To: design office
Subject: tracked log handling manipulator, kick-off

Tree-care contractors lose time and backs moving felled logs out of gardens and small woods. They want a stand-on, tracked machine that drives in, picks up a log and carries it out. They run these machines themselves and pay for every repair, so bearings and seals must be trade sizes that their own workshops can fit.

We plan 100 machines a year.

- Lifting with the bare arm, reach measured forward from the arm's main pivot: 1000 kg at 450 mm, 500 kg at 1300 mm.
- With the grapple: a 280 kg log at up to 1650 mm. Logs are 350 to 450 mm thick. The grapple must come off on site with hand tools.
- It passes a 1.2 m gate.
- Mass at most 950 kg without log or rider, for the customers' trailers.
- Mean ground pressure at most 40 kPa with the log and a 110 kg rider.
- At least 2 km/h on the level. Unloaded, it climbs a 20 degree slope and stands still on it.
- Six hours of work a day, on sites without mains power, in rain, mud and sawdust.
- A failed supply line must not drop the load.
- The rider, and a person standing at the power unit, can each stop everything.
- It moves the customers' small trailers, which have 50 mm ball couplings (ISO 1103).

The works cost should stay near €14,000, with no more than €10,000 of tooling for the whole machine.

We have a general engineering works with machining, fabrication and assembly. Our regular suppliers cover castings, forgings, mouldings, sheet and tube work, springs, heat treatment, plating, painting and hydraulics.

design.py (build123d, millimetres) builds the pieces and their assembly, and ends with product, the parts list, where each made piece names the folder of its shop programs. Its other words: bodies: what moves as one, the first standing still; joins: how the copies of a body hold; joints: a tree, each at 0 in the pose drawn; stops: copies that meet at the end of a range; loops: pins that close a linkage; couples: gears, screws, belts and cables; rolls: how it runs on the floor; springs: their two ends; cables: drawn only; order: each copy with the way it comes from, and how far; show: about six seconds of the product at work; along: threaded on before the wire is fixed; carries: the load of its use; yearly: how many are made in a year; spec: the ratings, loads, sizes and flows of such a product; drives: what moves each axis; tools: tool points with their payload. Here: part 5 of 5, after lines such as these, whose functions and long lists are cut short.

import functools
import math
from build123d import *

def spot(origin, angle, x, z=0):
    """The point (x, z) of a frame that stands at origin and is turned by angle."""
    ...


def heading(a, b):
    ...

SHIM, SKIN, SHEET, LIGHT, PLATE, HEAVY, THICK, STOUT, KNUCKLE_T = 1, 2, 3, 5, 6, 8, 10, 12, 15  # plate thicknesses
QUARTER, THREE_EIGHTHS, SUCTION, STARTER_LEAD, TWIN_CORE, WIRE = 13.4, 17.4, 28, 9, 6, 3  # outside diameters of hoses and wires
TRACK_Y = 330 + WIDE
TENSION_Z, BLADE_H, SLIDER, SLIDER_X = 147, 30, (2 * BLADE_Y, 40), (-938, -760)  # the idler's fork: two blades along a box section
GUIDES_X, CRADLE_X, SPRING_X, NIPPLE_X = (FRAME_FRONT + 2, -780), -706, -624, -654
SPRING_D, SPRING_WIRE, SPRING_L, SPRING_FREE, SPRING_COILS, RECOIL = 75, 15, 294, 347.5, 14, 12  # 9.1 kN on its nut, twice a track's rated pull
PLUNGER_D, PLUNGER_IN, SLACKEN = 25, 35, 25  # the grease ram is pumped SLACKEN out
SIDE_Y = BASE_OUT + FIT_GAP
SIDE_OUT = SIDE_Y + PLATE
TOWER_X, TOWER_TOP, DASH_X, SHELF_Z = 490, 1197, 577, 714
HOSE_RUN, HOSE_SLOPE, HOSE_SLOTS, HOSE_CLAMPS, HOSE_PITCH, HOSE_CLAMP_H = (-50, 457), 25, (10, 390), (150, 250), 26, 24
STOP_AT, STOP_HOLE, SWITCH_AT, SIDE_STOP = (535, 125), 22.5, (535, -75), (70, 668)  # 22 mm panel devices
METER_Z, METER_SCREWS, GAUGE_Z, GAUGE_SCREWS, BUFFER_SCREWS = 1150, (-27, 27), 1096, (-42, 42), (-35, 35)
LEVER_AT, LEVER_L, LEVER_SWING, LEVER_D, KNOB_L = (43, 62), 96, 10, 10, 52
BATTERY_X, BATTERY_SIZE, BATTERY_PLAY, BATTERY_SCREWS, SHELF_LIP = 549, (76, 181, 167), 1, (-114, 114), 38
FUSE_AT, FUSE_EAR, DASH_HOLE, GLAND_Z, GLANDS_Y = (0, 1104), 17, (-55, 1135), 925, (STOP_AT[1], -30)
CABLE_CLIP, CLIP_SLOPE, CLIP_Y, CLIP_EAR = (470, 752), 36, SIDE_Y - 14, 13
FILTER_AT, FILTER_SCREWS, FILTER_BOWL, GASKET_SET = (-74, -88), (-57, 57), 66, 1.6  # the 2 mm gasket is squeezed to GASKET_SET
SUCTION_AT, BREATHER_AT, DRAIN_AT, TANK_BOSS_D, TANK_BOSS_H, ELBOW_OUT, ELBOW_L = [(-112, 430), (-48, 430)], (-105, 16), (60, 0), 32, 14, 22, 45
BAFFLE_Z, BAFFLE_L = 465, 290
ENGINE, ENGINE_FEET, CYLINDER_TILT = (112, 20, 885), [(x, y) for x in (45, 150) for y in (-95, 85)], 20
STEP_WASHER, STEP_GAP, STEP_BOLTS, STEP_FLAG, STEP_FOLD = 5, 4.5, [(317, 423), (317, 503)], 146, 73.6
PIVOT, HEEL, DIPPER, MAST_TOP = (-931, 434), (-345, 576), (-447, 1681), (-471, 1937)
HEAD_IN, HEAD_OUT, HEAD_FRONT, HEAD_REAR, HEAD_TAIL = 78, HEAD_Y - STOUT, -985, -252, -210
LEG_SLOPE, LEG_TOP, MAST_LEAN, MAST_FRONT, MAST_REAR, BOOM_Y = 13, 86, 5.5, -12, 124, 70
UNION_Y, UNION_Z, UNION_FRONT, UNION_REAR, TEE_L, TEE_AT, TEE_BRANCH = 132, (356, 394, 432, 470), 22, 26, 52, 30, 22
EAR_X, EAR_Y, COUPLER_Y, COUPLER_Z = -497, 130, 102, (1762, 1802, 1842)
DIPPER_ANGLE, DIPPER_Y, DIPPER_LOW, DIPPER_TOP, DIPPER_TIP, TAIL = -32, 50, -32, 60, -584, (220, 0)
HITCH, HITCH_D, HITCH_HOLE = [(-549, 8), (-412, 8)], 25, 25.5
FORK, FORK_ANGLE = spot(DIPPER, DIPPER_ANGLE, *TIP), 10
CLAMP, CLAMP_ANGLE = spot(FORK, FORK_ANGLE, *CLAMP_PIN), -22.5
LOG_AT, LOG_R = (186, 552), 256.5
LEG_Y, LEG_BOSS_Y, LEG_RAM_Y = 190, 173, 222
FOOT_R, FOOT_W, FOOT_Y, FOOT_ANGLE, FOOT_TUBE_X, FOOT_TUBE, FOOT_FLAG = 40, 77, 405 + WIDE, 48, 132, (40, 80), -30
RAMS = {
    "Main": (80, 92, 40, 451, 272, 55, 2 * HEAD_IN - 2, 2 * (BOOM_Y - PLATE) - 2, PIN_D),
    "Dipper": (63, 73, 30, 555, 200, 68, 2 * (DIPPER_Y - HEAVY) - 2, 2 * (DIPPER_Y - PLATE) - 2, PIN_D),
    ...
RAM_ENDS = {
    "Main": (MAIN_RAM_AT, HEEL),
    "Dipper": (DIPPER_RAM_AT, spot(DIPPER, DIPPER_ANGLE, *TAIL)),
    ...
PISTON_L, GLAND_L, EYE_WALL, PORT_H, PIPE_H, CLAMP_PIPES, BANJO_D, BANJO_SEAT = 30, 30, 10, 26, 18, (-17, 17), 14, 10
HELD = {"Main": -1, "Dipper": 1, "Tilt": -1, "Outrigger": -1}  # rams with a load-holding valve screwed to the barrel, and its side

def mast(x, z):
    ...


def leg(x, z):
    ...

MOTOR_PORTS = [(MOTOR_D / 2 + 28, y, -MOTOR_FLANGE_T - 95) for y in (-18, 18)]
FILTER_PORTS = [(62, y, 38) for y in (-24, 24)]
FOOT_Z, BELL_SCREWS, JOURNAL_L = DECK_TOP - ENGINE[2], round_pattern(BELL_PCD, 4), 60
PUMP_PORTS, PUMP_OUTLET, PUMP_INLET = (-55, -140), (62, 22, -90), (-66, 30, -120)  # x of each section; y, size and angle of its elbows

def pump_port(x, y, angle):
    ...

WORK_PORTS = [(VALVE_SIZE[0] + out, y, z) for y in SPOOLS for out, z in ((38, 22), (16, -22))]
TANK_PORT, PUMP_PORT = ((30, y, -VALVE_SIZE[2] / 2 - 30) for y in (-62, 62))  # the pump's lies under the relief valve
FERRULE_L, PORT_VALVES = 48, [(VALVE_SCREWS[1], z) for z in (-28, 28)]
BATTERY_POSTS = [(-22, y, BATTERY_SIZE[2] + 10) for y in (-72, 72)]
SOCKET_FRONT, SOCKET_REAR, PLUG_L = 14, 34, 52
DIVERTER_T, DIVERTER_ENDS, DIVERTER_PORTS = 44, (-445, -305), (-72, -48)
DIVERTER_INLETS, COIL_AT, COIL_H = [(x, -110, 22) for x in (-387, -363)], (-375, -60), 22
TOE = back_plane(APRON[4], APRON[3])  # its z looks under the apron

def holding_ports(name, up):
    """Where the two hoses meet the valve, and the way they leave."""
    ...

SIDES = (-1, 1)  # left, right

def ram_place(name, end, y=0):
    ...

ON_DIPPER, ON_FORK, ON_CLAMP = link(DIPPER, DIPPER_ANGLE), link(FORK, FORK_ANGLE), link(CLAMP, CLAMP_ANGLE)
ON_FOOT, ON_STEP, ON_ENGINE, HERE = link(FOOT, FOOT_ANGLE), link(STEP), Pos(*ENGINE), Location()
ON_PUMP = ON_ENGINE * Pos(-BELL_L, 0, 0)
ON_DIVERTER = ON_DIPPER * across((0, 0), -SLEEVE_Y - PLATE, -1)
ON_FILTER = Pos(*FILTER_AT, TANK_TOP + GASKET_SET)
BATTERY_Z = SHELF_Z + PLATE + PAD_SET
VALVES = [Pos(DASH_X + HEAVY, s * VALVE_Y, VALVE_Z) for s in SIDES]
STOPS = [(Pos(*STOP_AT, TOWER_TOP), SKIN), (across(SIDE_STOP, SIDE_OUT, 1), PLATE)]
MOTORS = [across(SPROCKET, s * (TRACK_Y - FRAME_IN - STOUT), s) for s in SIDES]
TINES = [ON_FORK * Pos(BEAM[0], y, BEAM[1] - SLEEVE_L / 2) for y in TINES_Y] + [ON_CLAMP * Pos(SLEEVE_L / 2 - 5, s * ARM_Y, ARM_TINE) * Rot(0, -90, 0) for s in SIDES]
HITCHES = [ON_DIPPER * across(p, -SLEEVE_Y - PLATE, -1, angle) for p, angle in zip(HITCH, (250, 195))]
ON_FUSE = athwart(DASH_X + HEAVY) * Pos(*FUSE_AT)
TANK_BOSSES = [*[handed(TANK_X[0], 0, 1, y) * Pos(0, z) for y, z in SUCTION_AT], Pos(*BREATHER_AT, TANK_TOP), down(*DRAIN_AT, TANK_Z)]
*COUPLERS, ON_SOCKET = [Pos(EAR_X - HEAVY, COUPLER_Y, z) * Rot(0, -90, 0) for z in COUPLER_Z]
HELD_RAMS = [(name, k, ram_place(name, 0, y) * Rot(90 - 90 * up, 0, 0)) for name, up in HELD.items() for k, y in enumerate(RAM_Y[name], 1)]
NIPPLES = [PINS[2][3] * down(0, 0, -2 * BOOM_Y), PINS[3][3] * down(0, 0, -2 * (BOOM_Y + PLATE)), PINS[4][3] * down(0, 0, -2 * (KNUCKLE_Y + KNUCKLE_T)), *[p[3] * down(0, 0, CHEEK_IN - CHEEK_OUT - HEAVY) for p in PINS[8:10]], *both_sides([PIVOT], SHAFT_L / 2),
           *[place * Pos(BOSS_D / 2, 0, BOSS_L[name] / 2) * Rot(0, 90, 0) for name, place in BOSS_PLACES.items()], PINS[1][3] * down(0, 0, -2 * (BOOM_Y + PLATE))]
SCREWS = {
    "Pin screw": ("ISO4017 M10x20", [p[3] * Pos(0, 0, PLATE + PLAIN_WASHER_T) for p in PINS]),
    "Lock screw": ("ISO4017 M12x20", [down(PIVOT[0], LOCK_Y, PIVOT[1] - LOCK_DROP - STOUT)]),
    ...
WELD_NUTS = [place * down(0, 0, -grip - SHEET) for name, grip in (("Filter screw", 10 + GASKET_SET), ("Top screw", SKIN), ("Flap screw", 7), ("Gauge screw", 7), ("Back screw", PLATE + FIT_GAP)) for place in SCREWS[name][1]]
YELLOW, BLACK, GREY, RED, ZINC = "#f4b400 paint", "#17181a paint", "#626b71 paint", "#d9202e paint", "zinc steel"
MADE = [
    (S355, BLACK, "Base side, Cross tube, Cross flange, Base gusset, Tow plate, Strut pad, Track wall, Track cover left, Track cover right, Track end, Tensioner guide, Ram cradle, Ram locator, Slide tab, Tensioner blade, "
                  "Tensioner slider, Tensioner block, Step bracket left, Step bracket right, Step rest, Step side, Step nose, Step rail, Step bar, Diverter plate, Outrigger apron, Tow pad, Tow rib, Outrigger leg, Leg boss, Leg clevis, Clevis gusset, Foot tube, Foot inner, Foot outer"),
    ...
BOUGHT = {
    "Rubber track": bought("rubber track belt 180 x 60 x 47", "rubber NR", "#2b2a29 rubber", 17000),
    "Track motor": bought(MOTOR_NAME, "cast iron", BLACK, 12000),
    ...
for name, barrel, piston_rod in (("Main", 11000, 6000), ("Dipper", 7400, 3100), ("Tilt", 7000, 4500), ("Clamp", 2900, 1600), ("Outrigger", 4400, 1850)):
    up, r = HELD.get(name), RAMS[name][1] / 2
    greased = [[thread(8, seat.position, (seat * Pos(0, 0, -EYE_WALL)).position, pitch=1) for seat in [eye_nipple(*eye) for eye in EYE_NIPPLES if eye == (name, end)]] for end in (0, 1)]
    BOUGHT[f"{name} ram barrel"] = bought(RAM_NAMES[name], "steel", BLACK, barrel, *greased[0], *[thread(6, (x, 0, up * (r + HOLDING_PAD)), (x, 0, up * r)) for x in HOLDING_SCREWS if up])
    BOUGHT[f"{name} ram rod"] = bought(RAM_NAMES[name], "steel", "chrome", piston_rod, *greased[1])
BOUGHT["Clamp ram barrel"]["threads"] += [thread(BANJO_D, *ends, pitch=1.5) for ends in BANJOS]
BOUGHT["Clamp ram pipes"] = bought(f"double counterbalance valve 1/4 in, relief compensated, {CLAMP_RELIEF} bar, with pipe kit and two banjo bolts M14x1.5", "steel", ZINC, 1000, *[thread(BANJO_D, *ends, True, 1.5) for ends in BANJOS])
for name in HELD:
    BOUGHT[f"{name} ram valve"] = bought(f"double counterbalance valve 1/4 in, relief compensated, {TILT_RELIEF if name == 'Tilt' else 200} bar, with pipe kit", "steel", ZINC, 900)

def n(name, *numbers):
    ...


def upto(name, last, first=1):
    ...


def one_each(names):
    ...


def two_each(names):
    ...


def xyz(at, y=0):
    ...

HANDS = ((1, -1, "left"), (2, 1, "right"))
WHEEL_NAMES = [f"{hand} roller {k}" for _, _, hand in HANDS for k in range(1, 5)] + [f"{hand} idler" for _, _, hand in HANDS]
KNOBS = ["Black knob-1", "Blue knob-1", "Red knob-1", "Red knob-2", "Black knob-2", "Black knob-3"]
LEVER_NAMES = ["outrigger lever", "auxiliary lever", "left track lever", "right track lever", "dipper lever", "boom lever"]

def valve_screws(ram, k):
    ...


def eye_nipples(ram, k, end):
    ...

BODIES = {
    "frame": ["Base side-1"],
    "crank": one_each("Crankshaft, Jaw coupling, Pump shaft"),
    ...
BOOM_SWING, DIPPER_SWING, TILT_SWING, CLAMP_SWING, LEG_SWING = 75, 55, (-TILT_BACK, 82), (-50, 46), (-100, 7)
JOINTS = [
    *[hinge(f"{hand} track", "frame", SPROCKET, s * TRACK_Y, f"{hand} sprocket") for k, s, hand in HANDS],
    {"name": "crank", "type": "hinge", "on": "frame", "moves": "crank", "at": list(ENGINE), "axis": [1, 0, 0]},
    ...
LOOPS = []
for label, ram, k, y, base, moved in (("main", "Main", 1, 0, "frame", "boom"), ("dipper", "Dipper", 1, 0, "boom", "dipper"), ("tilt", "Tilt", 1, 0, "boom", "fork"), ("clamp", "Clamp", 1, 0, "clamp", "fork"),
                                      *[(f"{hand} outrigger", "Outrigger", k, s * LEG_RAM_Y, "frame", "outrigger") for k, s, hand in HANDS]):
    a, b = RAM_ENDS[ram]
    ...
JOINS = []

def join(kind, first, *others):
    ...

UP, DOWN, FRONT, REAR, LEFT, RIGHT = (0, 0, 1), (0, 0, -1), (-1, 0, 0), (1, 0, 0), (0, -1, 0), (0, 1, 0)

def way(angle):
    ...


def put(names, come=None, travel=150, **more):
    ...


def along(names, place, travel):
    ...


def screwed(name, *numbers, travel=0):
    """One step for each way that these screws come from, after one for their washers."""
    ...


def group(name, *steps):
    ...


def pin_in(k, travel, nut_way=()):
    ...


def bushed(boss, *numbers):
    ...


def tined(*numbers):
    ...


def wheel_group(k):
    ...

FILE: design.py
def track_unit(k, s, hand):
    out, inward, wall, cover = (0, s, 0), (0, -s, 0), f"Track wall-{k}", f"Track cover {hand}-1"
    ribs, blades, rollers = [*n("Tensioner guide", 2 * k - 1, 2 * k), f"Ram cradle-{k}", f"Ram locator-{k}"], n("Tensioner blade", 2 * k - 1, 2 * k), range(4 * k - 3, 4 * k + 1)
    gussets = [f"Lower motor gusset-{k}", f"Upper motor gusset-{k}"]
    join("weld", wall, *ribs, cover, f"Track end-{k}", *gussets)
    join("weld", f"Track end-{k}", *gussets)
    join("weld", cover, *ribs, f"Track end-{k}", f"Slide tab-{k}")
    join("weld", f"Tensioner slider-{k}", f"Tensioner block-{k}", *blades)
    return [
        group(f"{hand} track frame", put(wall), put(ribs, out), put(cover, out, 200), put(f"Track end-{k}", out, 200), put(gussets, out, 200), put(f"Slide tab-{k}", UP)),
        wheel_group(8 + k), *map(wheel_group, rollers),
        group(f"{hand} idler fork", put(f"Tensioner slider-{k}"), put(f"Tensioner block-{k}", REAR), put(blades[0], LEFT), put(blades[1], RIGHT)),
        group(f"{hand} drive wheel", put(n("Sprocket hub", k) + n("Taper bush", k)), put(f"Sprocket-{k}", inward), *screwed("Sprocket screw", *range(6 * k - 5, 6 * k + 1))),
        group(f"{hand} spring set", put(f"Recoil spring-{k}"), put(f"Spring seat-{k}", FRONT, 30), put(f"Spring seat-{2 + k}", REAR, 30)),
        group(f"{hand} track unit", put(f"@{hand} track frame"), put(f"Track slide-{k}", UP), *screwed("Slide screw", 2 * k - 1, 2 * k), put(f"@{hand} spring set", DOWN),
              put(n("Grease ram", k) + n("Grease plunger", k), FRONT, 750), put(f"Spring nut-{k}", path=[[SPRING_FREE - SPRING_L + 20, 0, 0], [0, 0, -150]]), put(f"Grease valve-{k}", out, 80),
              put(f"@{hand} idler fork", FRONT, 250), *screwed("Plunger screw", k, travel=350), put(f"@{hand} idler set", FRONT, 250), put(n("Spindle shim", 15 + 2 * k, 16 + 2 * k), FRONT), *screwed("Spindle screw", 15 + 2 * k, 16 + 2 * k),
              *[step for j in rollers for step in (put(f"@{WHEEL_NAMES[j - 1]} set", DOWN), put(n("Spindle shim", 2 * j - 1, 2 * j), DOWN), *screwed("Spindle screw", 2 * j - 1, 2 * j))],
              put(n("Track motor", k) + n("Motor shaft", k), inward), *screwed("Motor screw", *range(4 * k - 3, 4 * k + 1)), put(f"@{hand} drive wheel", out), put(f"End washer-{k}", out, 30), *screwed("Washer screw", k), 
              put(f"Rubber track-{k}", in_place="wound")),  # levered on with the grease ram let in
    ]


for k, s, hand in HANDS:
    side, half, web, head = f"Frame side {hand}-1", f"Boom half {hand}-1", f"Head web-{k}", f"Head side-{k}"
    join("weld", f"Base side-{k}", *two_each("Cross tube"), *n("Base gusset", 2 * k - 1, 2 * k), "Tow plate-1", "Strut pad-1")
    for j in (1, 2):
        join("weld", f"Cross tube-{j}", f"Cross flange-{2 * k - 2 + j}", f"Base gusset-{2 * k - 2 + j}")
    join("weld", side, *one_each("Frame floor, Engine deck, Tower front, Dash plate, Battery shelf"), *upto("Guard post", 8 * k, 8 * k - 7))
    join("weld", f"Handrail-{k}", f"Rail foot-{k}", f"Rail packer-{k}")
    join("weld", f"Rail packer-{k}", f"Rail bracket-{k}")
    join("weld", "Step rest-1", f"Step bracket {hand}-1")
    join("weld", f"Step side-{k}", "Step nose-1", "Step rail-1", *two_each("Step bar"))
    join("weld", web, "Head front-1", "Head rear-1", "Buffer shelf-1", f"Bed plate-{k}")
    join("weld", head, "Head front-1", "Head rear-1", f"Bed plate-{k}", f"Ram bracket-{k}", *n("Ram guard post", 2 * k - 1, 2 * k))
    join("weld", half, *one_each("Boom knee, Boom floor, Boom nose, Heel plate, Ear plate, Boom cap, Boom boss"), f"Boom doubler-{k}", f"Head doubler-{k}", f"Mast stiffener-{k}", f"Dipper ram lug-{k}")
    join("weld", f"Outrigger leg-{k}", "Outrigger apron-1", "Foot tube-1", f"Leg boss-{k}", f"Leg clevis-{k}")
    join("weld", f"Clevis gusset-{k}", f"Outrigger leg-{k}", f"Leg clevis-{k}")
    join("weld", f"Bracket gusset-{k}", head, f"Ram bracket-{k}")
    join("weld", "Foot tube-1", f"Foot inner-{k}", f"Foot outer-{k}", f"Tow rib-{k}")
    join("weld", "Tine beam-1", f"Beam cap-{k}", f"Inner cheek-{k}", f"Outer cheek-{k}")
    join("weld", f"Back tube-{k}", *two_each("Inner cheek, Outer cheek"))
    join("weld", "Back tube-1", f"Fork lug-{k}")
    join("weld", "Back tube-2", f"Knuckle plate-{k}", f"Clamp ram lug-{k}")
    join("weld", f"Pin tube-{k}", f"Knuckle plate-{k}", f"Fork lug-{k}")
    join("weld", f"Outer cheek-{k}", f"Cheek pad-{k}")
    join("weld", f"Clamp arm-{k}", *two_each("Clamp bar"), f"Arm cap-{k}", f"Arm boss-{k}", f"Tine sleeve-{5 + k}")
    join("weld", "Clamp bar-2", f"Clamp lug-{k}")
    join("clamp", f"Split collar-{k}", "Pivot shaft-1")
    join("snap", f"Hitch pin-{k}", f"Linch ring-{k}")
join("glue", "Battery shelf-1", "Battery pad-1")
join("weld", "Boom half left-1", "Boom half right-1")
join("weld", "Boom boss-1", "Boom floor-1", "Boom nose-1")
join("weld", "Dipper channel-1", "Dipper floor-1", "Dipper boss-1")
join("weld", "Extension channel-1", "Extension floor-1", *two_each("Tilt stop"), "Tip boss-1")
join("weld", "Tow pad-1", "Outrigger apron-1", *two_each("Tow rib"))
join("weld", "Shaft lock-1", "Head web-1", "Head side-1")
join("weld", "Tine beam-1", *upto("Tine sleeve", 5))
join("weld", "Tank hood-1", "Tank trough-1", "Tank side-1", "Tank baffle-1", *upto("Tank boss", 3), *two_each("Weld nut, Gauge nut"))
join("weld", "Tower front-1", *upto("Weld nut", 5, 3))
join("weld", "Tower back-1", *upto("Weld nut", 13, 6))
join("press", "Battery-1", "Terminal boot-1")
join("snap", "Dash plate-1", "Grommet-1")
join("weld", "Tank trough-1", "Tank side-1", "Tank boss-4")


def from_sides(name, travel=150, each=1):
    return [put(upto(name, each), LEFT, travel), put(upto(name, 2 * each, each + 1), RIGHT, travel)]


def handed_in(name, travel=150):
    return [put(f"{name} {hand}-1", (0, s, 0), travel) for k, s, hand in HANDS]


def ram_parts(ram, k=1):
    return n(f"{ram} ram barrel", k) + n(f"{ram} ram rod", k)


def ram_group(ram, k, place):
    valve = [along(f"{ram} ram valve-{k}", place, 40), *screwed("Holding valve screw", *valve_screws(ram, k))] if ram in HELD else [along("Clamp ram pipes-1", place, 40)]
    return group(f"{ram} ram {k}", put(ram_parts(ram, k)), *valve, *[along(copy, seat, 20) for end in (0, 1) for copy, seat in eye_nipples(ram, k, end)])


def nippled(*numbers):
    return [along(f"Grease nipple-{k}", NIPPLES[k - 1], 20) for k in numbers]


def cross_pinned(k, place):
    return put(n("Linch pin", k) + n("Linch ring", k), place.x_axis.direction, 45)


FORK_UP, FORK_BACK, FORK_AHEAD = way(FORK_ANGLE), way(FORK_ANGLE - 90), way(FORK_ANGLE + 90)
ORDER = [
    *track_unit(*HANDS[0]), *track_unit(*HANDS[1]), *[ram_group(*held) for held in HELD_RAMS], ram_group("Clamp", 1, ram_place("Clamp", 0)),
    group("base", put(two_each("Cross tube")), *from_sides("Base side", 250), put("Tow plate-1", FRONT, 200), put("Strut pad-1", UP), put(upto("Base gusset", 4), UP, 250), *from_sides("Cross flange", each=2)),
    group("power frame", put("Frame side left-1"), put(one_each("Frame floor, Tower front, Dash plate, Battery shelf"), RIGHT), put(upto("Weld nut", 5, 3), REAR, 20), put("Frame side right-1", RIGHT), put("Engine deck-1", UP, 500), *from_sides("Guard post", each=8)),
    group("engine set", put(one_each("Engine, Crankshaft, Engine cowling, Fuel tank, Muffler, Oil cap, Starter grip")), put("Jaw coupling-1", FRONT), put("Bell housing-1", FRONT), *screwed("Bell screw", travel=140), put(one_each("Tandem pump, Pump shaft"), FRONT), *screwed("Pump screw")),
    group("tank hood", put("Tank hood-1"), put(two_each("Weld nut"), DOWN, 20), put(two_each("Gauge nut"), REAR, 20), put("Tank baffle-1", DOWN)),
    group("back panel", put("Tower back-1"), *[along(n("Weld nut", k, k + 1), WELD_NUTS[k - 1], 20) for k in range(6, 13, 2)]),
    group("oil tank", put("Tank trough-1"), put("Tank boss-4", DOWN), put("@tank hood", UP, 300), put("Tank side-1", RIGHT), put(two_each("Tank boss"), FRONT), put("Tank boss-3", UP), put(upto("Tank mount", 4), DOWN), *screwed("Tank screw", travel=300),
          put(two_each("Suction elbow"), FRONT), put("Breather-1", UP), put("Drain plug-1", DOWN),
          put("Filter gasket-1", UP), put("Return filter-1", UP, 170), *screwed("Filter screw"), put("Level gauge-1", FRONT), put(two_each("Banjo bolt"), FRONT, 40)),
    group("step hanger", put("Step rest-1"), *handed_in("Step bracket")),
    group("step board", put("Step side-1"), put(two_each("Step bar") + ["Step rail-1"], RIGHT), put("Step side-2", RIGHT), put("Step nose-1", REAR), put("Step tread-1", UP), *screwed("Tread screw")),
    group("top panel", put("Tower top-1"), put(["Emergency stop-1", "Stop button-1"], UP), put("Diverter switch-1", UP), put(n("Ring nut", 1, 3), DOWN, 60)),
    *[group(f"{hand} handrail", put(f"Rail bracket-{k}"), put(f"Rail packer-{k}", (0, s, 0)), put(f"Handrail-{k}", (0, s, 0)), put(f"Rail foot-{k}", (0, -s, 0))) for k, s, hand in HANDS],
    group("head frame", put("Buffer shelf-1"), *from_sides("Head web"), put("Head rear-1", REAR), put("Shaft lock-1", LEFT), *from_sides("Head side"), put("Head front-1", FRONT), put(two_each("Bed plate"), UP), *from_sides("Ram bracket"), *from_sides("Bracket gusset"), *from_sides("Ram guard post", each=2),
          put(two_each("Boom buffer"), UP, 200), *screwed("Buffer screw"),
          *[put(copy, path=[[-40, 0, 0], [0, 0, -200]]) for copy in n("Hose union", 4, 3, 2, 1) + n("Hose tee", 2, 1)], put(upto("Union nut", 6), REAR, 40)),
    *[group(f"{hand} boom half", put(f"Boom half {hand}-1"), put([f"Dipper ram lug-{k}", f"Mast stiffener-{k}"], (0, -s, 0)), put([f"Boom doubler-{k}", f"Head doubler-{k}"], (0, s, 0))) for k, s, hand in HANDS],
    group("boom", put("@left boom half"), put(one_each("Boom floor, Boom nose"), RIGHT), put("@right boom half", RIGHT), put("Boom knee-1", way(140)), put("Boom boss-1", LEFT, 200), put("Heel plate-1", DOWN), put("Ear plate-1", FRONT), put("Boom cap-1", way(45)),
          *bushed("Boom boss-1", 1, 2), put(two_each("Quick coupler"), FRONT), put(two_each("Coupler nut"), REAR, 60), put(one_each("Cable socket, Cable plug"), FRONT), put("Socket nut-1", REAR, 60),
          *nippled(8), put("@Main ram 1", way(heading(*RAM_ENDS["Main"]) + 180), 300), *pin_in(2, 180), *nippled(10)),
    group("dipper", put("Dipper channel-1"), put("Dipper floor-1", way(DIPPER_ANGLE - 90)), put("Dipper boss-1", LEFT), *bushed("Dipper boss-1", 3, 4)),
    group("extension", put("Extension channel-1"), put("Extension floor-1", way(DIPPER_ANGLE - 90)), put(two_each("Tilt stop"), way(DIPPER_ANGLE + 90)), put("Tip boss-1", LEFT), *bushed("Tip boss-1", 5, 6), *nippled(9), put("Diverter plate-1", LEFT), *screwed("Diverter plate screw"),
          put("Diverter valve-1", LEFT), *screwed("Diverter screw")),
    group("outrigger", put("Foot tube-1"), put(two_each("Outrigger leg"), way(FOOT_ANGLE)), *from_sides("Leg boss"), *from_sides("Leg clevis"), *from_sides("Clevis gusset"), put(two_each("Foot inner"), way(FOOT_ANGLE + 180)), *from_sides("Foot outer"),
          put(two_each("Tow rib"), way(FOOT_ANGLE + 135)), put("Tow pad-1", way(150)), put("Outrigger apron-1", way(150)),
          *bushed("Leg boss-1", 11), *bushed("Leg boss-2", 12), put(upto("Foot roller", 4), way(FOOT_ANGLE + 180)), *pin_in(15, 200), *pin_in(16, 200), put("Tow ball nut-1", -TOE.y_dir, 80), put("Tow ball-1", -TOE.z_dir, 40)),
    group("clamp", put(two_each("Clamp bar")), put(two_each("Clamp lug"), way(CLAMP_ANGLE + 45)), *from_sides("Clamp arm"), *from_sides("Arm boss"), along(two_each("Arm cap"), ON_CLAMP, 50), along(n("Tine sleeve", 6, 7), TINES[5], 150),
          *bushed("Arm boss-1", 7, 8), *bushed("Arm boss-2", 9, 10), *tined(6, 7)),
    group("fork", put(two_each("Back tube")), *from_sides("Clamp ram lug", 350), put(two_each("Knuckle plate") + two_each("Fork lug"), way(FORK_ANGLE - 100)), put(two_each("Pin tube"), FORK_BACK), *from_sides("Inner cheek"), *from_sides("Outer cheek"),
          *from_sides("Cheek pad"), put("Tine beam-1", way(FORK_ANGLE + 180)), *from_sides("Beam cap"), put(upto("Tine sleeve", 5), FORK_AHEAD), *screwed("Cheek screw"), *tined(1, 2, 3, 4, 5),
          put("@clamp", FORK_UP, 300), *pin_in(9, 100), *pin_in(10, 100), put("@Clamp ram 1", way(CLAMP_ANGLE)), put(two_each("Clamp ram pin"), LEFT, 90),
          put(n("End washer", 3, 4), LEFT, 30), put(n("End washer", 5, 6), RIGHT, 30), *screwed("Washer screw", 3, 4, 5, 6), *nippled(4, 5)),
    group("lifting head", put("@head frame"), put(two_each("Thrust washer"), UP, 200), put("@boom", UP, 400), *pin_in(1, 280), put("@outrigger", FRONT, 400), put("Pivot shaft-1", LEFT, 480), *screwed("Lock screw"), *from_sides("Split collar", 40), *screwed("Collar screw", travel=45), *nippled(6, 7),
          put("@Outrigger ram 1", DOWN, 200), put("@Outrigger ram 2", DOWN, 200), *pin_in(11, 150), *pin_in(12, 150), *pin_in(13, 90), *pin_in(14, 90)),
    put("@base"), put("@left track unit", LEFT, 300), put("@right track unit", RIGHT, 300), *screwed("Track frame screw"),
    put("@power frame", UP, 300), put(two_each("Strut nut"), UP, 20), *screwed("Strut screw"), put("@engine set", UP, 500), *screwed("Engine screw"), put(["Emergency stop-2", "Stop button-2"], RIGHT), put("Ring nut-2", path=[[0, -45, 0], [-600, 0, 0]]), put("@oil tank", FRONT, 800), *screwed("Mount screw"),
    put("Pump guard-1", path=[[0, 0, 3], [-400, 0, 0]]), *[put(n("Pump guard screw", 2 * k - 1, 2 * k), path=[[0, 0, 32], [0, 80 * s, 0]]) for k, s, hand in HANDS],
    put("Cable clip-1", RIGHT, 30), put("Cable clip-2", LEFT, 30), *screwed("Clip screw"),
    *[put(name, path=[[0, 0, 3], [0, 300 * s, 0]]) for name, s in zip(one_each("Battery pad, Battery") + two_each("Battery clamp"), (-1, -1, *SIDES))], *screwed("Battery screw", travel=520), put("Terminal boot-1", UP, 20), put(two_each("Cable gland"), FRONT, 30), put(two_each("Gland nut"), REAR, 20), put("Grommet-1", REAR, 250), put("Fuse holder-1", REAR, 250), *screwed("Fuse screw"),
    *[put([f"Valve bank-{k}", *upto("Valve lever", 3 * k, 3 * k - 2)], REAR, 250) for k in (1, 2)], *screwed("Valve screw"), put(KNOBS, UP, 30), put("Hour meter-1", REAR, 250), *screwed("Meter screw"),
    put("@top panel", UP), *screwed("Top screw"), put("@back panel", REAR), put(two_each("Back shim"), REAR, 60), *screwed("Back screw"), put("Slope gauge-1", REAR), *screwed("Gauge screw"), put("Flap buffer-1", REAR), *screwed("Flap screw"),
    put("@left handrail", REAR, 200), put("@right handrail", REAR, 200), put("Hand bar-1", UP), *[put(n("Rail nut", 2 * k - 1, 2 * k), path=[[0, -20 * s, 0], [0, 0, -200]]) for k, s, hand in HANDS], put("Rail nut-5", RIGHT, 20), put("Rail nut-6", LEFT, 20), *screwed("Rail screw"), *screwed("Hand bar screw"),
    put("@step hanger", REAR, 200), put(two_each("Step shim"), path=[[0, 0, 140], [140, 0, 0], [0, 0, -500]]), *screwed("Step bolt"), *[put(n("Step nut", 2 * k - 1, 2 * k), (0, -s, 0), 25) for k, s, hand in HANDS], put("@step board", path=[[0, 0, 20], [300, 0, 0]]), put(two_each("Friction washer"), UP), *pin_in(17, 60), *pin_in(18, 60),
    put("@lifting head", FRONT, 900), put(two_each("Nose shim"), FRONT, 120), put(two_each("Head shim"), path=[[0, 0, -60], [-120, 0, 0], [0, 0, -260]]), put(two_each("Frame shim"), FRONT, 210), *screwed("Frame screw"), *screwed("Nose screw"),
    put("@dipper", way(DIPPER_ANGLE + 180), 400), *pin_in(3, 160), put("@Dipper ram 1", REAR, 200), *pin_in(6, 130, [[0, 0, -62], [0, 300, 0]]), *pin_in(7, 130),
    put("@extension", way(DIPPER_ANGLE + 180), 300), put("Hitch washer-1", LEFT), put(two_each("Hitch pin"), LEFT, 160), cross_pinned(1, HITCHES[0]), cross_pinned(2, HITCHES[1]),
    put("@Tilt ram 1", way(DIPPER_ANGLE + 180), 700), *pin_in(4, 170), put("@fork", way(DIPPER_ANGLE + 180), 300), *pin_in(8, 420), *pin_in(5, 180), *nippled(1, 2, 3),
    put(two_each("Hose clamp, Auxiliary hose clamp"), LEFT), put(upto("Hose clamp", 6, 3), RIGHT), *screwed("Hose clamp screw"), *handed_in("Tower guard"), *handed_in("Hose guard"), *screwed("Guard screw"), *handed_in("Ram guard", 250), *screwed("Ram guard screw"),
    put("Log-1", path=[xyz(spot((0, 0), FORK_ANGLE, 50, 112)), [0, -3400, 0]], aside={copy: xyz(spot((0, 0), FORK_ANGLE, 200, 200)) for copy in BODIES["clamp"] + BODIES["clamp barrel"] + BODIES["clamp rod"]}),  # with the clamp open
]

# ---- Hoses and wires
# Pressure hoses are SAE 100R17, 210 bar: their least bend radius is 50 in 1/4 in and 65 in 3/8 in.
LOOP_LOW, LOOP_FRONT, LOOP_MIDDLE, LOOP_LANES, LOOP_Y, BOOM_LANES = 272, -882, 385, (0, 19, 36), 54, (13, 32)  # at the boom's pivot
CABLES = []  # loops hang free and slide; each of their points is given on one body


def lay(d, *route, finish="black rubber", widest=9):
    """Lays a hose or wire through corners that are rounded as widely as they allow; a name starts the corners of that body."""
    bodies, points = [], []
    for item in route:
        if isinstance(item, str):
            body = item
        else:
            bodies.append(body)
            points.append(Vector(item))
    ways = [(b - a).normalized() for a, b in zip(points, points[1:])]
    turns = [0, *[math.tan(math.radians(a.get_angle(b)) / 2) for a, b in zip(ways, ways[1:])], 0]
    room = [(b - a).length / max(s + t, 1e-3) for a, b, s, t in zip(points, points[1:], turns, turns[1:])]
    stations = [(bodies[0], points[0], ways[0])]
    for k in range(1, len(ways)):
        back = turns[k] * min(room[k - 1], room[k], widest * d)
        stations += [(bodies[k], points[k] - ways[k - 1] * back, ways[k - 1])] * (bodies[k - 1] == bodies[k]) + [(bodies[k], points[k] + ways[k] * back, ways[k])] * (bodies[k + 1] == bodies[k])
    stations.append((bodies[-1], points[-1], ways[-1]))
    apart = [s for k, s in enumerate(stations) if k in (0, len(stations) - 1) or min((s[1] - stations[j][1]).length for j in (k - 1, -1)) > d / 2]
    CABLES.append({"d": d, "finish": finish, "through": [[body, [round(v, 1) for v in at], [round(v, 3) for v in to]] for body, at, to in apart]})


def on(place, *points):
    return [(place * Pos(*p)).position for p in points]


def work_port(spool, k, z):
    """From port k of a spool (counted from the left) down to z."""
    x, y, top = WORK_PORTS[2 * (spool % 3) + k]
    port = on(VALVES[spool // 3], (x, y, top - FERRULE_L))[0]
    return [port, (port.X, port.Y, z)]


def feed_port(bank, at, z):
    port = on(VALVES[bank], at)[0]
    return [(port.X, port.Y, z), port]


def down_the_side(s, offset, y=SIDE_OUT + HOSE_CLAMP_H / 2):
    """Out through the upper slot, under the hose guard and back in."""
    inside = SIDE_Y - 17
    return [xyz(spot(HOSE_RUN, HOSE_SLOPE, along, offset), s * across) for along, across in ((HOSE_SLOTS[1] + 56, inside), (HOSE_SLOTS[1] - 42, y), (HOSE_SLOTS[0] + 42, y), (HOSE_SLOTS[0] - 56, inside))]


def up_the_boom(s, lane, y, depth):
    """Under the head's web, round a loop behind the pivot that opens as the boom swings, through the floor's notch at y, along the short leg, and into the mast at that depth. Lane 0 is the lowest."""
    gap = LOOP_LANES[lane]
    z = LOOP_LOW + gap
    return [(-490, s * (142 - gap / 2), z + 24), (-620, s * LOOP_Y, z), (-715, s * LOOP_Y, z), (LOOP_FRONT, y, z), (LOOP_FRONT, y, LOOP_MIDDLE), "boom", xyz(leg(60, 63), y), xyz(mast(depth, 55 + depth / 8), y)]


def clipped(s):
    return [xyz(spot(CABLE_CLIP, CLIP_SLOPE, along), s * CLIP_Y) for along in (38, -65)]


def to_valve(ram, k, lead):
    at, direction = holding_ports(ram, HELD[ram])[k]
    return [f"{ram.lower()} barrel", *on(ram_place(ram, 0), Vector(at) + Vector(direction) * lead, at)]


def leg_port(s, k):
    """Up beside the head's web, out through its side and down to the holding valve."""
    at, direction = holding_ports("Outrigger", HELD["Outrigger"])[k]
    bend, port = on(ram_place("Outrigger", 0, s * LEG_RAM_Y), Vector(at) + Vector(direction) * 54, at)
    y = s * (113 - 16 * k)
    return [(-500, y, bend.Z - 26 + 22 * k), (bend.X, y, bend.Z), bend, f"{'left' if s < 0 else 'right'} outrigger barrel", port]


LANES = [(k - 1.5) * HOSE_PITCH for k in range(4)]
UNION_IN, UNION_OUT = HEAD_REAR + UNION_REAR, HEAD_REAR - UNION_FRONT
# Oil: tank - pump section (6 cc, 170 bar) - valve bank - return filter. Left bank: outrigger, auxiliary, left track; right bank: right track, dipper, boom.
# The shock valves are set to 150 bar on the auxiliary section and to 200 on the dipper's. At rest the diverter joins the auxiliary section to the tilt ram: when the dipper
# draws that ram out, its rod side goes to tank by the counterbalance and shock valves, and its piston side fills from the return line by the make-up valve.
for k, x in enumerate(PUMP_PORTS):
    inlet, outlet = (on(ON_PUMP, pump_port(x, y, angle))[0] for y, _, angle in (PUMP_INLET, PUMP_OUTLET))
    tail = on(TANK_BOSSES[k], (0, ELBOW_L, TANK_BOSS_H + ELBOW_OUT))[0]
    lay(SUCTION, "frame", tail, (tail.X, tail.Y, 670 + 30 * k), inlet + Vector(way(PUMP_INLET[2])) * (90 - 40 * k), inlet)
    lay(THREE_EIGHTHS, "frame", outlet, (outlet.X, outlet.Y, 700 - 6 * k), (60, 82 - 28 * k, 668), (330, 82 - 28 * k, 662), (480, 110 - 136 * k, 684 - 28 * k), *feed_port(1 - k, PUMP_PORT, 680 - 24 * k), widest=4.2)
    port = on(ON_FILTER, FILTER_PORTS[k])[0]
    lay(THREE_EIGHTHS, "frame", port, port + Vector(90, 0, 0), (310, port.Y, 689 + 20 * k), (470, 136 * k - 110, 684), *feed_port(k, TANK_PORT, 680), widest=4.2)
for bank, s in enumerate(SIDES):
    for k, port in enumerate(sorted(on(MOTORS[bank], *MOTOR_PORTS), key=lambda p: -p.Z)):
        lay(THREE_EIGHTHS, "frame", *work_port(2 + bank, 1 - k, 650 - 24 * k), (400 - 26 * k, s * (84 - 24 * k), 590 - 25 * k), (392 - 24 * k, s * (90 - 26 * k), 290), (285, s * 168, port.Z + 36), (185, port.Y, port.Z), port)
    for lane, (spool, k) in enumerate((spool, k) for spool in ((0, 1), (5, 4))[bank] for k in (0, 1)):
        side, z = [*work_port(spool, k, 600 + 17 * lane), *down_the_side(s, LANES[lane])], UNION_Z[lane]
        if spool == 1:  # auxiliary, in one length to the couplers
            x = MAST_FRONT + 59 + 18 * k
            lay(THREE_EIGHTHS, "frame", *side, (-190, -146, z + 2), (-330, -138, z), *up_the_boom(s, k, -BOOM_LANES[k], 24), xyz(mast(24, 450), -BOOM_LANES[k]), xyz(mast(x, 700), 10 - 19 * k), xyz(mast(x, 900), 30), xyz(mast(x, 990), 102),
                (-372 + 22 * k, COUPLER_Y, COUPLER_Z[k]), on(COUPLERS[k], (0, 0, -50))[0])
        else:
            lay(QUARTER, "frame", *side, (UNION_IN + 90, s * (SIDE_Y - 20), z), (UNION_IN + 32, s * UNION_Y, z), (UNION_IN, s * UNION_Y, z))
for k in (0, 1):
    low, high, apart = UNION_Z[k], UNION_Z[2 + k], 2 * k - 1
    lay(QUARTER, "frame", (UNION_OUT, UNION_Y, low), (-325 - 22 * k, UNION_Y, low), (-410 - 20 * k, 112 + 22 * k, 235), (-540, 32 * apart, 200), (-650, 32 * apart, 196), *to_valve("Main", k, 135))
    lay(QUARTER, "frame", (UNION_OUT, UNION_Y, high), (-340 - 10 * k, UNION_Y, high), *up_the_boom(1, k, BOOM_LANES[k], 60), xyz(mast(60, 250), 16 * apart), xyz(mast(70, 375), 18 * apart), *to_valve("Dipper", k, 70))
    lay(QUARTER, "frame", (HEAD_REAR - TEE_L, -UNION_Y, low), (-345, -UNION_Y, low), (-410, 16 * k - 113, low + 30), *leg_port(-1, k))
    lay(QUARTER, "frame", (HEAD_REAR - TEE_AT, TEE_BRANCH - UNION_Y, low), (HEAD_REAR - TEE_AT, 112, low), (-410, 113 - 10 * k, low + 30), *leg_port(1, k))
    x, z, out = DIVERTER_INLETS[k]
    lay(QUARTER, "boom", *on(COUPLERS[k], (0, 0, 125), (0, 0, 250 + 10 * k)), (-850, 40 + 14 * k, 1682), "dipper", (-965, 14 * k - 30, 1800), (-1075, 14 * k - 50, 1840), (-1145, 14 * k - 66, 1745), (-1040, 14 * k - 85, 1680),
        *on(ON_DIVERTER, (x, z - 85, out), (x, z, out)))
    rear, front = ((end, DIVERTER_PORTS[k], 30) for end in DIVERTER_ENDS[::-1])
    lay(QUARTER, "dipper", *on(ON_DIVERTER, rear, Vector(rear) + Vector(108 - 20 * k, 0, 0)), (-570 - 8 * k, -225 + 14 * k, 1880), (-540 - 22 * k, -215 + 4 * k, 2070 + 12 * k), *to_valve("Tilt", k, 95))
    lay(QUARTER, "dipper", *on(ON_DIVERTER, front, Vector(front) - Vector(110, 0, 0)), (-1130, -160, 2005 + 16 * k), "fork", *on(ON_FORK, (-15 + 10 * k, 12 * k - 250, 0), (120, 14 * k - 216, 102), (270, 14 * k - 150, 140), (480, 16 * k - 84, 152)),
        "clamp barrel", *on(ram_place("Clamp", 0), *[(RAMS["Clamp"][3] - RAMS["Clamp"][5] + lead, CLAMP_PIPES[k], RAMS["Clamp"][1] / 2 + PIPE_H) for lead in (88, 0)]))

# The one rail is 12 V from the 20 Ah battery, which the engine's alternator charges. It has no circuit board.
#   starter motor, 80 A: battery plus - 16 mm2 lead - the engine's key switch and starter; engine block - 16 mm2 lead - battery minus
#   diverter coil, 2.5 A: battery plus - 5 A fuse - one pole of the push button, battery minus - its other pole; from there sheathed twin core of 1.5 mm2, tied to the
#     auxiliary hoses - socket on the boom's ear; plug - twin core, wrapped with the two hoses of the extension - coil
#   ignition: twin core from the engine to both emergency stops; either one earths the magneto, which stops the pumps and with them every drive
#   hour meter: its own cell, and a pick-up lead to the spark lead
MINUS, PLUS = on(Pos(BATTERY_X, 0, BATTERY_Z), *BATTERY_POSTS)
SWITCH, STOP, SECOND_STOP, FUSE = Vector(*SWITCH_AT, TOWER_TOP - 14), Vector(*STOP_AT, TOWER_TOP - 45), on(STOPS[1][0], (0, 0, -45))[0], ON_FUSE.position + Vector(12, 0, 0)
LUG, COWL_X, WIRES_Y = Vector(-6, 0, -4), ENGINE[0] + 248, SIDE_OUT + HOSE_CLAMP_H + 4
lay(STARTER_LEAD, "frame", PLUS + LUG, PLUS + LUG + Vector(-50, 0, 0), (420, 166, 890), (230, 164, 915), on(ON_ENGINE, (118, 140, -18))[0], finish="red rubber")
lay(STARTER_LEAD, "frame", MINUS + LUG, MINUS + LUG + Vector(-60, 0, 0), (425, -135, 805), *on(ON_ENGINE, (165, -170, FOOT_Z + 14), (165, -125, FOOT_Z + 14)))
lay(TWIN_CORE, "frame", (COWL_X, STOP.Y, 896), (400, STOP.Y, 896), (435, STOP.Y, GLAND_Z), (STOP.X, STOP.Y, GLAND_Z), STOP, widest=4)
lay(TWIN_CORE, "frame", STOP + Vector(0, 10, 6), (STOP.X, CLIP_Y, STOP.Z + 6), *clipped(1), (150, 108, 712), (SECOND_STOP.X, 104, SECOND_STOP.Z), SECOND_STOP, widest=6)
lay(WIRE, "frame", (DASH_X + HEAVY, 0, METER_Z), (525, 0, METER_Z), (525, GLANDS_Y[1], GLAND_Z), (445, GLANDS_Y[1], GLAND_Z), (420, -120, 895), (COWL_X, -120, 895), widest=6)
lay(WIRE, "frame", PLUS, PLUS + Vector(0, 0, 26), (FUSE.X, 0, PLUS.Z + 26), FUSE - Vector(0, 0, 9), finish="red rubber")
lay(WIRE, "frame", FUSE - Vector(0, 18, 0), (FUSE.X + 4, DASH_HOLE[0], FUSE.Z), (FUSE.X + 4, *DASH_HOLE), (550, *DASH_HOLE), SWITCH + Vector(6, 0, -30), SWITCH + Vector(6, 0, 0), finish="red rubber")
lay(WIRE, "frame", MINUS, MINUS + Vector(0, 0, 60), SWITCH + Vector(0, 6, -60), SWITCH + Vector(0, 6, 0))
lay(TWIN_CORE, "frame", SWITCH - Vector(4, 4, 0), SWITCH - Vector(4, 4, 60), (clipped(-1)[0][0], -CLIP_Y, 1020), *clipped(-1), *down_the_side(-1, 2 * HOSE_PITCH - 4, WIRES_Y)[:2], xyz(spot(HOSE_RUN, HOSE_SLOPE, HOSE_CLAMPS[0], 40), -WIRES_Y), *down_the_side(-1, HOSE_PITCH, WIRES_Y)[2:], (-190, -140, 453), (-330, -124, 453),
    *up_the_boom(-1, 2, 0, 36), xyz(mast(36, 450), 0), xyz(mast(36, 700), 30), xyz(mast(36, 900), 36), xyz(mast(48, 975), 104), (-335, 126, 1700), (-345, COUPLER_Y, COUPLER_Z[2] + 12), *on(ON_SOCKET, (0, 0, -SOCKET_REAR - 50), (0, 0, -SOCKET_REAR)), widest=13)
lay(TWIN_CORE, "boom", *on(ON_SOCKET, (0, 0, PLUG_L), (0, 0, 262)), (-850, 66, 1682), "dipper", (-965, -4, 1800), (-1075, -24, 1840), (-1145, -40, 1745), (-1050, -57, 1656),
    *on(ON_DIVERTER, *[(COIL_AT[0], COIL_AT[1] - lead, DIVERTER_T + 12) for lead in (130, 19)]), widest=20)

DIPPER_HOOK = xyz(spot(DIPPER, DIPPER_ANGLE, *HITCH[0]))
SUCTION_TAILS = [list(on(boss, (0, ELBOW_L - 2, TANK_BOSS_H + ELBOW_OUT))[0]) for boss in TANK_BOSSES[:2]]
LOG_CENTRE = xyz(spot(FORK, FORK_ANGLE, *LOG_AT))
LOWERED, RAISED = {"boom": 72, "dipper": 52, "tilt": -21, "clamp": 0}, {"boom": 0, "dipper": 0, "tilt": 0, "clamp": 0}

product = {
    "name": "Tracked log lifter",
    "yearly": 100,
    "pieces": {
        **{name: {"folder": name.lower().replace(" ", "_"), "material": material, "finish": finish} for material, finish, names in MADE for name in names.split(", ")},
        **BOUGHT,
        **{name: {"bought": code, "finish": ZINC} for name, (code, places) in SCREWS.items()},
    },
    "bodies": BODIES,
    "joins": JOINS,
    "joints": JOINTS,
    "loops": LOOPS,
    "stops": [{"joint": "step", "at": 0, "between": ["Step side-1", "Step rest-1"]}, {"joint": "step", "at": STEP_FOLD, "between": ["Step nose-1", "Frame side left-1"]},
              *[{"joint": f"{hand} {joint}", "at": at, "between": [f"{a}-{k}", f"{b}-{k}"]} for k, s, hand in HANDS for joint, at, a, b in (
                  ("recoil", 0, "Spring nut", "Ram locator"), ("recoil", RECOIL, "Grease ram", "Ram locator"), ("tensioner", 0, "Idler", "Rubber track"), ("tensioner", SLACKEN, "Grease plunger", "Grease ram"))],
              {"joint": "boom", "at": 0, "between": ["Heel plate-1", "Boom buffer-1"]},
              {"joint": "tilt", "at": TILT_SWING[0], "between": ["Tilt ram rod-1", "Tilt stop-1"]},
              *[{"joint": name, "at": at, "between": [f"Valve lever-{k}", f"Valve bank-{(k + 2) // 3}"]} for k, name in enumerate(LEVER_NAMES, 1) for at in (-LEVER_SWING, LEVER_SWING)]],
    "springs": [{"copy": f"Recoil spring-{k}", "from": [f"{hand} recoil", [SPRING_X, s * TRACK_Y, TENSION_Z]], "to": ["frame", [SPRING_X + SPRING_L, s * TRACK_Y, TENSION_Z]]} for k, s, hand in HANDS],
    "couples": [{"follows": f"{hand} idler", "drive": f"{hand} track", "between": [f"Sprocket-{k}", f"Idler-{k}"], "belt": f"Rubber track-{k}"} for k, s, hand in HANDS],
    # A ram's rated and peak are its least and greatest torque against the load, at 170 bar (tilt: 150, clamp: 100); speeds at 21.6 L/min, the tracks' at 16.2 with the engine at 2700 rpm.
    # The engine's 26.5 Nm turns both pump sections against 125 bar, which is the tracks' rated torque and more than they grip; one section alone reaches its relief, their peak.
    "drives": [
        *[{"joint": f"{hand} track", "by": [f"Track motor-{k}", f"Motor shaft-{k}"], "rated": 610, "peak": 835, "speed": 276} for k, s, hand in HANDS],
        *[{"joint": joint, "by": [f"{ram} ram barrel-1", f"{ram} ram rod-1"], "rated": rated, "peak": peak, "speed": speed, "brake": True}
          for joint, ram, rated, peak, speed in (("boom", "Main", 10800, 14200, 20), ("dipper", "Dipper", 6480, 8980, 32), ("tilt", "Tilt", 3130, 8030, 32), ("clamp", "Clamp", 1010, 2080, 90), ("outrigger", "Outrigger", 4000, 5950, 50))],
    ],
    # The chart is for the bare dipper: 1000 kg at 450 of reach, 500 kg at 1300. The grapple takes 280 kg in its stead, with the log up to 1650 ahead of the boom's pin
    "tools": [{"on": "Dipper channel-1", "at": DIPPER_HOOK, "payload_kg": 500}],
    "cables": CABLES,
    "order": ORDER,
    "rolls": {"along": [-1, 0, 0], "wheels": [[f"{hand} track", f"Sprocket-{k}"] for k, s, hand in HANDS], "driven_by": "left track"},  # each track has its own motor, and their difference steers
    "show": [{"move": move, "seconds": seconds} for move, seconds in ((LOWERED, 2), ({**LOWERED, "clamp": -45}, 0.6), (LOWERED, 0.6), (RAISED, 2), ({**RAISED, "outrigger": -70}, 0.7), ({**RAISED, "left track": 200, "right track": 200}, 1.2))],
    "carries": [{"on": ["Step tread-1"], "newtons": 1200}],
    "spec": {
        "grams": 840000,
        "volts": 12,
        "loads": [{"on": "Dipper channel-1", "newtons": 9810, "way": [0, 0, -1], "at": DIPPER_HOOK}, {"on": "Tine beam-1", "newtons": 6750, "way": way(FORK_ANGLE + 180), "at": LOG_CENTRE}],  # the log and the clamp's push, on level tines
        "flows": [{"of": "oil", "bar": 0.1, "in": [*FILTER_AT, BAFFLE_Z + 16], "out": tail, "bore": 14} for tail in SUCTION_TAILS],  # the rest of the circuit is hoses and bought units
    },
}
